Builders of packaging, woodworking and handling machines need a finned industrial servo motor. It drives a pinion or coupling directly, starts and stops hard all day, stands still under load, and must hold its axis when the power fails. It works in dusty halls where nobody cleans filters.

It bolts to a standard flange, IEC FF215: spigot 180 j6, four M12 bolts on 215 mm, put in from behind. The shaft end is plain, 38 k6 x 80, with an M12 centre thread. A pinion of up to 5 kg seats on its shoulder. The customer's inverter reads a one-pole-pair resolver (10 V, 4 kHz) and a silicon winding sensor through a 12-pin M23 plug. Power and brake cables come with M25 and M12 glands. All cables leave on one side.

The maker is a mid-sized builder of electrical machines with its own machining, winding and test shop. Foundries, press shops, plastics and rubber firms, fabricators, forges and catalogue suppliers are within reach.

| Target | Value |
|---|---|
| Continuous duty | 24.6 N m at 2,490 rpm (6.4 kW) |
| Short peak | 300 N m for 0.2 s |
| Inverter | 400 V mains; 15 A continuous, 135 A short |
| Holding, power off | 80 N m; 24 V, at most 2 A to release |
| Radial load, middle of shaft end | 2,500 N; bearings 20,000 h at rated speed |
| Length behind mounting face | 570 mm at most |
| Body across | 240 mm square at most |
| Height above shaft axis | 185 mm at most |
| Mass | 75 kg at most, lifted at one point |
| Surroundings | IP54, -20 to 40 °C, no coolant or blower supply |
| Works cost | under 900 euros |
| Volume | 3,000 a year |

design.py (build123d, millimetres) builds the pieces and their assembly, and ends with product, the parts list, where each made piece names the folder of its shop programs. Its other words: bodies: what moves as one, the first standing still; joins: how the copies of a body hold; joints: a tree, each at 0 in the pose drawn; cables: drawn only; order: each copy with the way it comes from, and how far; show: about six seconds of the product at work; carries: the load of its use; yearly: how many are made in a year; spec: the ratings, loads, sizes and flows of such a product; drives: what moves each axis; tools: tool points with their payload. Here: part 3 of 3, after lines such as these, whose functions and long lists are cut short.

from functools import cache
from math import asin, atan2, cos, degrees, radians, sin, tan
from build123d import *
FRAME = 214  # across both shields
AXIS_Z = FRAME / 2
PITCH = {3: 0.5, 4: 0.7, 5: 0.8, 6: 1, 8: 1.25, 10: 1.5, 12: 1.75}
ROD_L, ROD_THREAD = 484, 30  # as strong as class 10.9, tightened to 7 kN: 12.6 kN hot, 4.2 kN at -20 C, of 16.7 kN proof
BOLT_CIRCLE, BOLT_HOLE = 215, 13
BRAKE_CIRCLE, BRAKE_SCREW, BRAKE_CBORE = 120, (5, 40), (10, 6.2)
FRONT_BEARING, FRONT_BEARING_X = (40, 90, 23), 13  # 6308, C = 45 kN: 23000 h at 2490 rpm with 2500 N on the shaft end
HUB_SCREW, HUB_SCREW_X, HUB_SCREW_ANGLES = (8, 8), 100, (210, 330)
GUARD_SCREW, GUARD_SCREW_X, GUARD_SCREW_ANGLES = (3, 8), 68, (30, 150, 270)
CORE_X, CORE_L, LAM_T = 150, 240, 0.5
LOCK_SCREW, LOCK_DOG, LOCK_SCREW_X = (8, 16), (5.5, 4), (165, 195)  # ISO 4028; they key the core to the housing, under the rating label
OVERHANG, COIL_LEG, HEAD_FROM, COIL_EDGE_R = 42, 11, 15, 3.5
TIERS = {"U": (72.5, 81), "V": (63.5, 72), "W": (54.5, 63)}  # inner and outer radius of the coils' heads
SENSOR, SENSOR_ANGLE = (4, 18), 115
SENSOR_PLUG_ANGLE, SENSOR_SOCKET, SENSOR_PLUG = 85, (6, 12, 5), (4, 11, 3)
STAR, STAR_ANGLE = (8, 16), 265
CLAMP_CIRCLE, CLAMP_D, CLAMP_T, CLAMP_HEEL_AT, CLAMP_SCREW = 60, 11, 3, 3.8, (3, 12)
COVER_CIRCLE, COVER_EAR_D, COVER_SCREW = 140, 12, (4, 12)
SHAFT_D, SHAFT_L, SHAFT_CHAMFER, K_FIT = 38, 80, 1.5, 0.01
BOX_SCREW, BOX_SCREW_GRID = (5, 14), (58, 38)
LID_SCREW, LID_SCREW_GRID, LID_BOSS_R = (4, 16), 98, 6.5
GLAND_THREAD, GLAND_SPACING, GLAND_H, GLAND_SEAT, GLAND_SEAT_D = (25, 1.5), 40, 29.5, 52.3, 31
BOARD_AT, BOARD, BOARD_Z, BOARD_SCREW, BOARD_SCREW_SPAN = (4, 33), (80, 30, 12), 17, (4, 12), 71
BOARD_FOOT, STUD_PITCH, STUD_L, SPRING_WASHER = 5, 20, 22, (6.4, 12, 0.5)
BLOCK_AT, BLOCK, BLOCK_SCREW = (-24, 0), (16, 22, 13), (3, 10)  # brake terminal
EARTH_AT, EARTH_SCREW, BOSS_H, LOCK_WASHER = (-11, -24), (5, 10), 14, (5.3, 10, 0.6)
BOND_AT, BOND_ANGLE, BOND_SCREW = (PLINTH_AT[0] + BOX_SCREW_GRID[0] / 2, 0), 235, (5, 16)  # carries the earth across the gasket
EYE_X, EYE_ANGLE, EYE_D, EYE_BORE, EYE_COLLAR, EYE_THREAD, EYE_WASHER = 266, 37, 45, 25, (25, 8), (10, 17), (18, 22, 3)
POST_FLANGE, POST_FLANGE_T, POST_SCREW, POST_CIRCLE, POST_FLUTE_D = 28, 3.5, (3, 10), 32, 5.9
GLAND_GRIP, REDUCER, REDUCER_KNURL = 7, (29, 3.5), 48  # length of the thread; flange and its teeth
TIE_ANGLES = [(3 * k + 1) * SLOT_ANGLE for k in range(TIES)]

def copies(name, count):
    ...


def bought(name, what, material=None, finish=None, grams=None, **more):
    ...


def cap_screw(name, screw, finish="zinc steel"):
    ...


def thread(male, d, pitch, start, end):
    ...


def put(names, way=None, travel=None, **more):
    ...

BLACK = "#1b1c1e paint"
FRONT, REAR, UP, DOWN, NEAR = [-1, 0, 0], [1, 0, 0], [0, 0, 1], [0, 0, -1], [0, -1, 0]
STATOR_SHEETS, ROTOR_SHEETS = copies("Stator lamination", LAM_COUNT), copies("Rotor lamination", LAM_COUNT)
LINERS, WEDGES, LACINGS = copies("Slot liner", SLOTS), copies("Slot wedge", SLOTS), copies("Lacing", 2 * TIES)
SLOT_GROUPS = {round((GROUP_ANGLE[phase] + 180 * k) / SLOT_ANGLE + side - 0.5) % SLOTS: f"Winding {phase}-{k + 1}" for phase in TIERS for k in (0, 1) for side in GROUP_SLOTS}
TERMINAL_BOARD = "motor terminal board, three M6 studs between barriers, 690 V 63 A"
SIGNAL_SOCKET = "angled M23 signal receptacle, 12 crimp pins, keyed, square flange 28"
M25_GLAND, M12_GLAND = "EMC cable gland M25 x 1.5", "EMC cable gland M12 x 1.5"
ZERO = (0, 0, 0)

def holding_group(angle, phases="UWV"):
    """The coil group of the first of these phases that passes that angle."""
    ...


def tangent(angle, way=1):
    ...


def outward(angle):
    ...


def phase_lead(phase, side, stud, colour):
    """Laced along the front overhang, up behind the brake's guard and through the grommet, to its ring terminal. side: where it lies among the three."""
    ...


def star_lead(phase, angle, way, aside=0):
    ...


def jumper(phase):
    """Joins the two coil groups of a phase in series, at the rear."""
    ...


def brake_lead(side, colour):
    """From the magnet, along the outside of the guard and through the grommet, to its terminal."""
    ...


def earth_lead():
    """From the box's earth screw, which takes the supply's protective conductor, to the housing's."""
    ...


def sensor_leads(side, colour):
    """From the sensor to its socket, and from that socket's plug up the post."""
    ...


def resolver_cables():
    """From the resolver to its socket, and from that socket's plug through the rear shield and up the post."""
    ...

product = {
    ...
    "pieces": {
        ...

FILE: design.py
        # Screws and rods without a lock washer are set with threadlocker, which also seals the stator's two
        **bought("Stator lock screw", "set screw with dog point ISO 4028 M8 x 16, 45H", "steel", "blackened steel",
                 threads=[thread(True, LOCK_SCREW[0], PITCH[LOCK_SCREW[0]], (0, 0, LOCK_DOG[1]), (0, 0, LOCK_SCREW[1]))]),
        **cap_screw("Brake screw", BRAKE_SCREW),
        **cap_screw("Clamp screw", CLAMP_SCREW),
        **cap_screw("Cover screw", COVER_SCREW),
        **bought("Guard screw", "ISO7380 M%dx%d" % GUARD_SCREW),
        **bought("Post screw", "ISO7380 M%dx%d" % POST_SCREW, finish="blackened steel"),
        **cap_screw("Box screw", BOX_SCREW),
        **cap_screw("Board screw", BOARD_SCREW),
        **cap_screw("Brake terminal screw", BLOCK_SCREW),
        **cap_screw("Earth screw", EARTH_SCREW),
        **cap_screw("Lid screw", LID_SCREW, "blackened steel"),
        **cap_screw("Housing earth screw", BOND_SCREW),
        **bought("Earth lock washer", "serrated lock washer DIN 6798 A 5.3", "spring steel", "zinc steel"),
        **bought("Earth lug", "ring terminal DIN 46234 5-6", "copper", "tin"),
        **bought("Earth washer", "ISO7089 M5"),
        **bought("Connector post", SIGNAL_SOCKET, "zinc", BLACK),
        **bought("Signal socket", SIGNAL_SOCKET, "brass", "nickel"),
        **bought("Signal socket insert", SIGNAL_SOCKET, "PBT-GF30 V0", "#26241e plastic"),
        **bought("Grommet", "rubber grommet 20 x 24 x 4", "rubber CR", "black rubber"),
        **bought("Terminal board", TERMINAL_BOARD, "bakelite", "#d9d2bd plastic"),
        **bought("Terminal stud", TERMINAL_BOARD, "brass", "brass", threads=[thread(True, 6, 1, (0, 0, 3), (0, 0, STUD_L))]),
        **bought("Ring terminal", "ring terminal DIN 46234 6-6", "copper", "tin"),
        **bought("Terminal washer", "ISO7089 M6", finish="brass"),
        **bought("Terminal spring washer", "DIN137 M6"),
        **bought("Terminal nut", "ISO4032 M6", finish="brass"),
        **bought("Brake terminal", "screw terminal block, two poles, 2.5 mm2, 24 A", "PA6 V0", "grey plastic", 9),
        **bought("Power gland", M25_GLAND, "brass", "nickel", 85, threads=[thread(True, *GLAND_THREAD, ZERO, (0, 0, -GLAND_GRIP))]),
        **bought("Power gland seal", M25_GLAND, "rubber CR", "#2e2b30 rubber"),
        **bought("Reducer", "thread adapter M25 x 1.5 to M12 x 1.5", "brass", "nickel",
                 threads=[thread(True, *GLAND_THREAD, ZERO, (0, 0, -GLAND_GRIP)), thread(False, 12, 1.5, (0, 0, REDUCER[1]), (0, 0, -GLAND_GRIP))]),
        **bought("Brake gland", M12_GLAND, "brass", "nickel", 18, threads=[thread(True, 12, 1.5, ZERO, (0, 0, -GLAND_GRIP))]),
        **bought("Brake gland seal", M12_GLAND, "rubber CR", "#2e2b30 rubber"),
        **bought("Eyebolt washer", "spacer ring 18 x 22 x 3", "steel", BLACK),
        **bought("Eyebolt", "eyebolt DIN 580 M10", "steel", BLACK, 110, threads=[thread(True, EYE_THREAD[0], PITCH[EYE_THREAD[0]], ZERO, (0, 0, -EYE_THREAD[1]))]),
    },
    "bodies": {
        "frame": ["Housing-1"],
        "rotor": ["Shaft-1", *ROTOR_SHEETS, "Cage-1", "Front bearing inner ring-1", "Rear bearing inner ring-1", "Front circlip-1", "Rear circlip-1",
                  "Brake armature-1", *copies("Hub screw", 2), "Brake key-1", "Resolver rotor-1", "Resolver lock washer-1", "Resolver nut-1"],
    },
    "joins": [
        *[[a, b, "glue"] for a, b in zip(STATOR_SHEETS, STATOR_SHEETS[1:])],  # bonding varnish
        *[[sheet, "Housing-1", "press"] for sheet in STATOR_SHEETS],  # shrunk in
        *[[liner, STATOR_SHEETS[0], "glue"] for liner in LINERS],
        *[[names[slot], group, "glue"] for slot, group in SLOT_GROUPS.items() for names in (LINERS, WEDGES)],
        *[[name, holding_group(angle), "tie"] for name, angle in zip(LACINGS, 2 * TIE_ANGLES)],
        *[[name, "Winding V-1", "glue"] for name in (*copies("Outer phase separator", 2), *copies("Inner phase separator", 2))],
        ["Star point-1", holding_group(STAR_ANGLE, "V"), "glue"],
        ["Temperature sensor-1", holding_group(SENSOR_ANGLE, "V"), "glue"],
        ["Sensor socket-1", holding_group(SENSOR_PLUG_ANGLE, "V"), "glue"],
        *[["Cage-1", sheet, "overmould"] for sheet in ROTOR_SHEETS],
        *[[sheet, "Shaft-1", "press"] for sheet in ROTOR_SHEETS],  # shrunk on
        ["Front bearing inner ring-1", "Shaft-1", "press"],
        ["Rear bearing inner ring-1", "Shaft-1", "press"],
        ["Shaft seal-1", "Front shield-1", "press"],
        ["Dowel-1", "Front shield-1", "press"],
        ["Brake dowel-1", "Front shield-1", "press"],
        ["Cable bush-1", "Rear shield-1", "press"],
        ["Resolver socket-1", "Rear shield-1", "glue"],
        ["Resolver plug-1", "Resolver socket-1", "snap"],
        ["Sensor plug-1", "Sensor socket-1", "snap"],
        ["Rating label-1", "Housing-1", "glue"],
        ["Code plate-1", "Housing-1", "glue"],
    ],
    "joints": [{"name": "shaft", "type": "hinge", "on": "frame", "moves": "rotor", "at": [FRONT_BEARING_X + FRONT_BEARING[2] / 2, 0, AXIS_Z], "axis": REAR}],
    "drives": [{"joint": "shaft", "by": ["Winding U-1", "Cage-1"], "rated": 24.6, "peak": 300, "speed": 2490 * 6, "brake": True}],
    "tools": [{"on": "Shaft-1", "at": [-SHAFT_L / 2, 0, AXIS_Z], "payload_kg": 5}],  # a pinion or coupling
    # Supply, all from an inverter in its own cabinet, which also holds the fuses, the current limit and the stop circuit:
    #   390 V three-phase, 85 Hz, 13 A, about 120 A for 0.2 s: power gland, three M6 studs, leads of 4 mm2, windings U, V and W, star point
    #   earth: power gland, M5 screw in the box, green-yellow lead of 4 mm2, M5 screw in the housing
    #   24 V, 1.46 A: brake gland, two-pole terminal, red and blue lead, brake coil
    #   10 V, 4 kHz: socket pins 1 and 2, six-core cable, plug under the rear cover, resolver; cosine returns on pins 4 and 5, sine on 6 and 7
    #   1 mA: socket pins 11 and 12, two leads, plug on the rear overhang, temperature sensor
    "cables": [
        phase_lead("U", 1, 2, "black"), phase_lead("V", 0, 1, "brown"), phase_lead("W", -1, 0, "grey"),
        star_lead("U", 235, 1, 1.8), star_lead("V", 235, 1, -1.8), star_lead("W", 300, -1),
        *[jumper(phase) for phase in TIERS],
        brake_lead(1, "red"), brake_lead(-1, "blue"),
        *sensor_leads(1, "red"), *sensor_leads(-1, "blue"),
        *resolver_cables(),
        earth_lead(),
    ],
    "order": [
        {"group": "stator", "steps": [
            put(STATOR_SHEETS[0]),
            *[put(sheet, REAR, 5) for sheet in STATOR_SHEETS[1:]],
            put(LINERS, REAR, CORE_L + 10),
            *[put(name, in_place="wound") for name in copies("Winding U", 2)],
            put("Outer phase separator-1", FRONT, 35),
            put("Outer phase separator-2", REAR, 35),
            *[put(name, in_place="wound") for name in copies("Winding V", 2)],
            put("Inner phase separator-1", FRONT, 35),
            put("Inner phase separator-2", REAR, 35),
            *[put(name, in_place="wound") for name in copies("Winding W", 2)],
            put(WEDGES, REAR, CORE_L + OVERHANG + 10),
            put(LACINGS, in_place="tied"),
            put("Star point-1", FRONT, 20),
            put(["Temperature sensor-1", "Sensor socket-1"], REAR, 20),
        ]},
        {"group": "rotor core", "steps": [
            put(ROTOR_SHEETS[0]),
            *[put(sheet, REAR, 5) for sheet in ROTOR_SHEETS[1:]],
            put("Cage-1", REAR, CORE_L + 20),
        ]},
        {"group": "front end", "steps": [
            put("Front shield-1"),
            put("Shaft seal-1", REAR, 40),
            put("Front O-ring-1", REAR, 20),
            put(["Dowel-1", "Brake dowel-1"], REAR, 35),
        ]},
        {"group": "rotor", "steps": [
            put("Shaft-1"),
            put("@rotor core", REAR, 385),  # then the core is ground between the shaft's centres
            put("Brake key-1", UP, 20),
            # The rotor is balanced with key, armature and hub screws on, but without the magnet; the armature slides off while lugs are cut
            put(["Brake magnet-1", "Brake armature-1"], FRONT, 190),
            put(["Front bearing inner ring-1", "Front bearing outer ring-1"], FRONT, 120),
            put("Front circlip-1", FRONT, 100),
            put(["Rear bearing inner ring-1", "Rear bearing outer ring-1"], REAR, 65),
            put("Rear circlip-1", REAR, 50),
            put("@front end", FRONT, 125),  # the hub keeps the magnet within the pilot's chamfer; it is gripped by its rim and turned onto the dowel
            put(copies("Brake screw seal", 6), FRONT, 15),
            put(copies("Brake screw", 6), FRONT, 50),
            *[put(name, outward(angle), 15) for name, angle in zip(copies("Hub screw", 2), HUB_SCREW_ANGLES)],  # with the brake released, and gauges in its gap
            put("Brake guard-1", REAR, 450),
            *[put(name, outward(angle), 15) for name, angle in zip(copies("Guard screw", 3), GUARD_SCREW_ANGLES)],
        ]},
        {"group": "rear end", "steps": [
            put("Rear shield-1"),
            put("Wave spring-1", FRONT, 30),
            put("Rear O-ring-1", FRONT, 15),
            put("Cover O-ring-1", REAR, 15),
        ]},

        {"group": "board", "steps": [put(["Terminal board-1", *copies("Terminal stud", 3)])]},
        {"group": "box", "steps": [put("Terminal box-1"), put("Grommet-1", UP, 60)]},
        put("Housing-1"),
        put("@stator", REAR, 370),
        put(copies("Stator lock screw", 2), UP, 25),
        put("@rotor", FRONT, 500),
        put("Post O-ring-1", UP, 10),
        put(["Connector post-1", "Signal socket-1", "Signal socket insert-1"], UP, 20),  # wired on the bench; its two plugs drop through the housing's hole
        put(copies("Post screw", 4), UP, 55),
        put("Sensor plug-1", tangent(SENSOR_PLUG_ANGLE, -1), 8),
        put("@rear end", REAR, 70),  # the resolver's plug is passed through it on the way
        put(copies("Tie rod washer", 4), REAR, 20),
        put(copies("Tie rod", 4), REAR, ROD_L + 5),
        put("Cable bush-1", REAR, 25),
        put(["Resolver stator-1", "Resolver rotor-1"], REAR, 40),
        put("Resolver lock washer-1", REAR, 15),
        put("Resolver nut-1", REAR, 15),
        put(copies("Resolver clamp", 3), REAR, 25),
        put(copies("Clamp screw", 3), REAR, 30),
        put("Resolver socket-1", REAR, 25),
        put("Resolver plug-1", UP, 8),
        put("Rear cover-1", REAR, 30),
        put(copies("Cover screw", 4), REAR, 35),
        put("Box gasket-1", UP, 20),
        put("@box", UP, 20),
        put(copies("Box screw", 4), UP, 70),
        put("@board", UP, 45),
        put(copies("Board screw", 2), UP, 50),
        put(copies("Ring terminal", 3), UP, 30),
        put(copies("Terminal washer", 3), UP, 30),
        put(copies("Terminal spring washer", 3), UP, 30),
        put(copies("Terminal nut", 3), UP, 30),
        put(copies("Terminal washer", 6)[3:], UP, 30),
        put(copies("Terminal nut", 6)[3:], UP, 30),
        put("Brake terminal-1", UP, 45),
        put("Brake terminal screw-1", UP, 50),
        put(copies("Earth lock washer", 2), UP, 55),
        put(copies("Earth lug", 2), UP, 55),
        put(copies("Earth washer", 2), UP, 55),
        put(["Earth screw-1", "Housing earth screw-1"], UP, 65),
        put(["Power gland-1", "Power gland seal-1"], NEAR, 20),
        put("Reducer-1", NEAR, 20),
        put(["Brake gland-1", "Brake gland seal-1"], NEAR, 20),
        put("Lid gasket-1", UP, 10),
        put("Lid-1", UP, 15),
        put(copies("Lid screw", 4), UP, 30),
        put("Eyebolt washer-1", UP, 10),
        put("Eyebolt O-ring-1", UP, 10),
        put("Eyebolt-1", UP, 25),
        put(["Rating label-1", "Code plate-1"], UP, 10),
    ],
    "show": [
        {"move": {"shaft": 90}, "seconds": 0.7},
        {"move": {"shaft": 180}, "seconds": 0.7},
        {"move": {"shaft": 1440}, "seconds": 2.6, "steady": True},
        {"move": {"shaft": 0}, "seconds": 2},
    ],
    "carries": [{"on": ["Shaft-1"], "newtons": 2500}],
    "spec": {
        "size": [592, FRAME, None],
        "grams": 64500,  # an estimate: 60 kg, and 4.5 kg for the brake
        "volts": 400, "watts": 6400, "ip": 54,  # the inverter's mains, and the power at the shaft
        "mates": [["Front shield-1", f"PCD {BOLT_CIRCLE}"]],
        "loads": [{"on": "Shaft-1", "newtons": 2500, "way": DOWN, "at": [-SHAFT_L / 2, 0, AXIS_Z]}, {"joint": "shaft", "newton_metres": 300}, {"on": "Eyebolt-1", "newtons": 650, "way": UP}],
    },
}
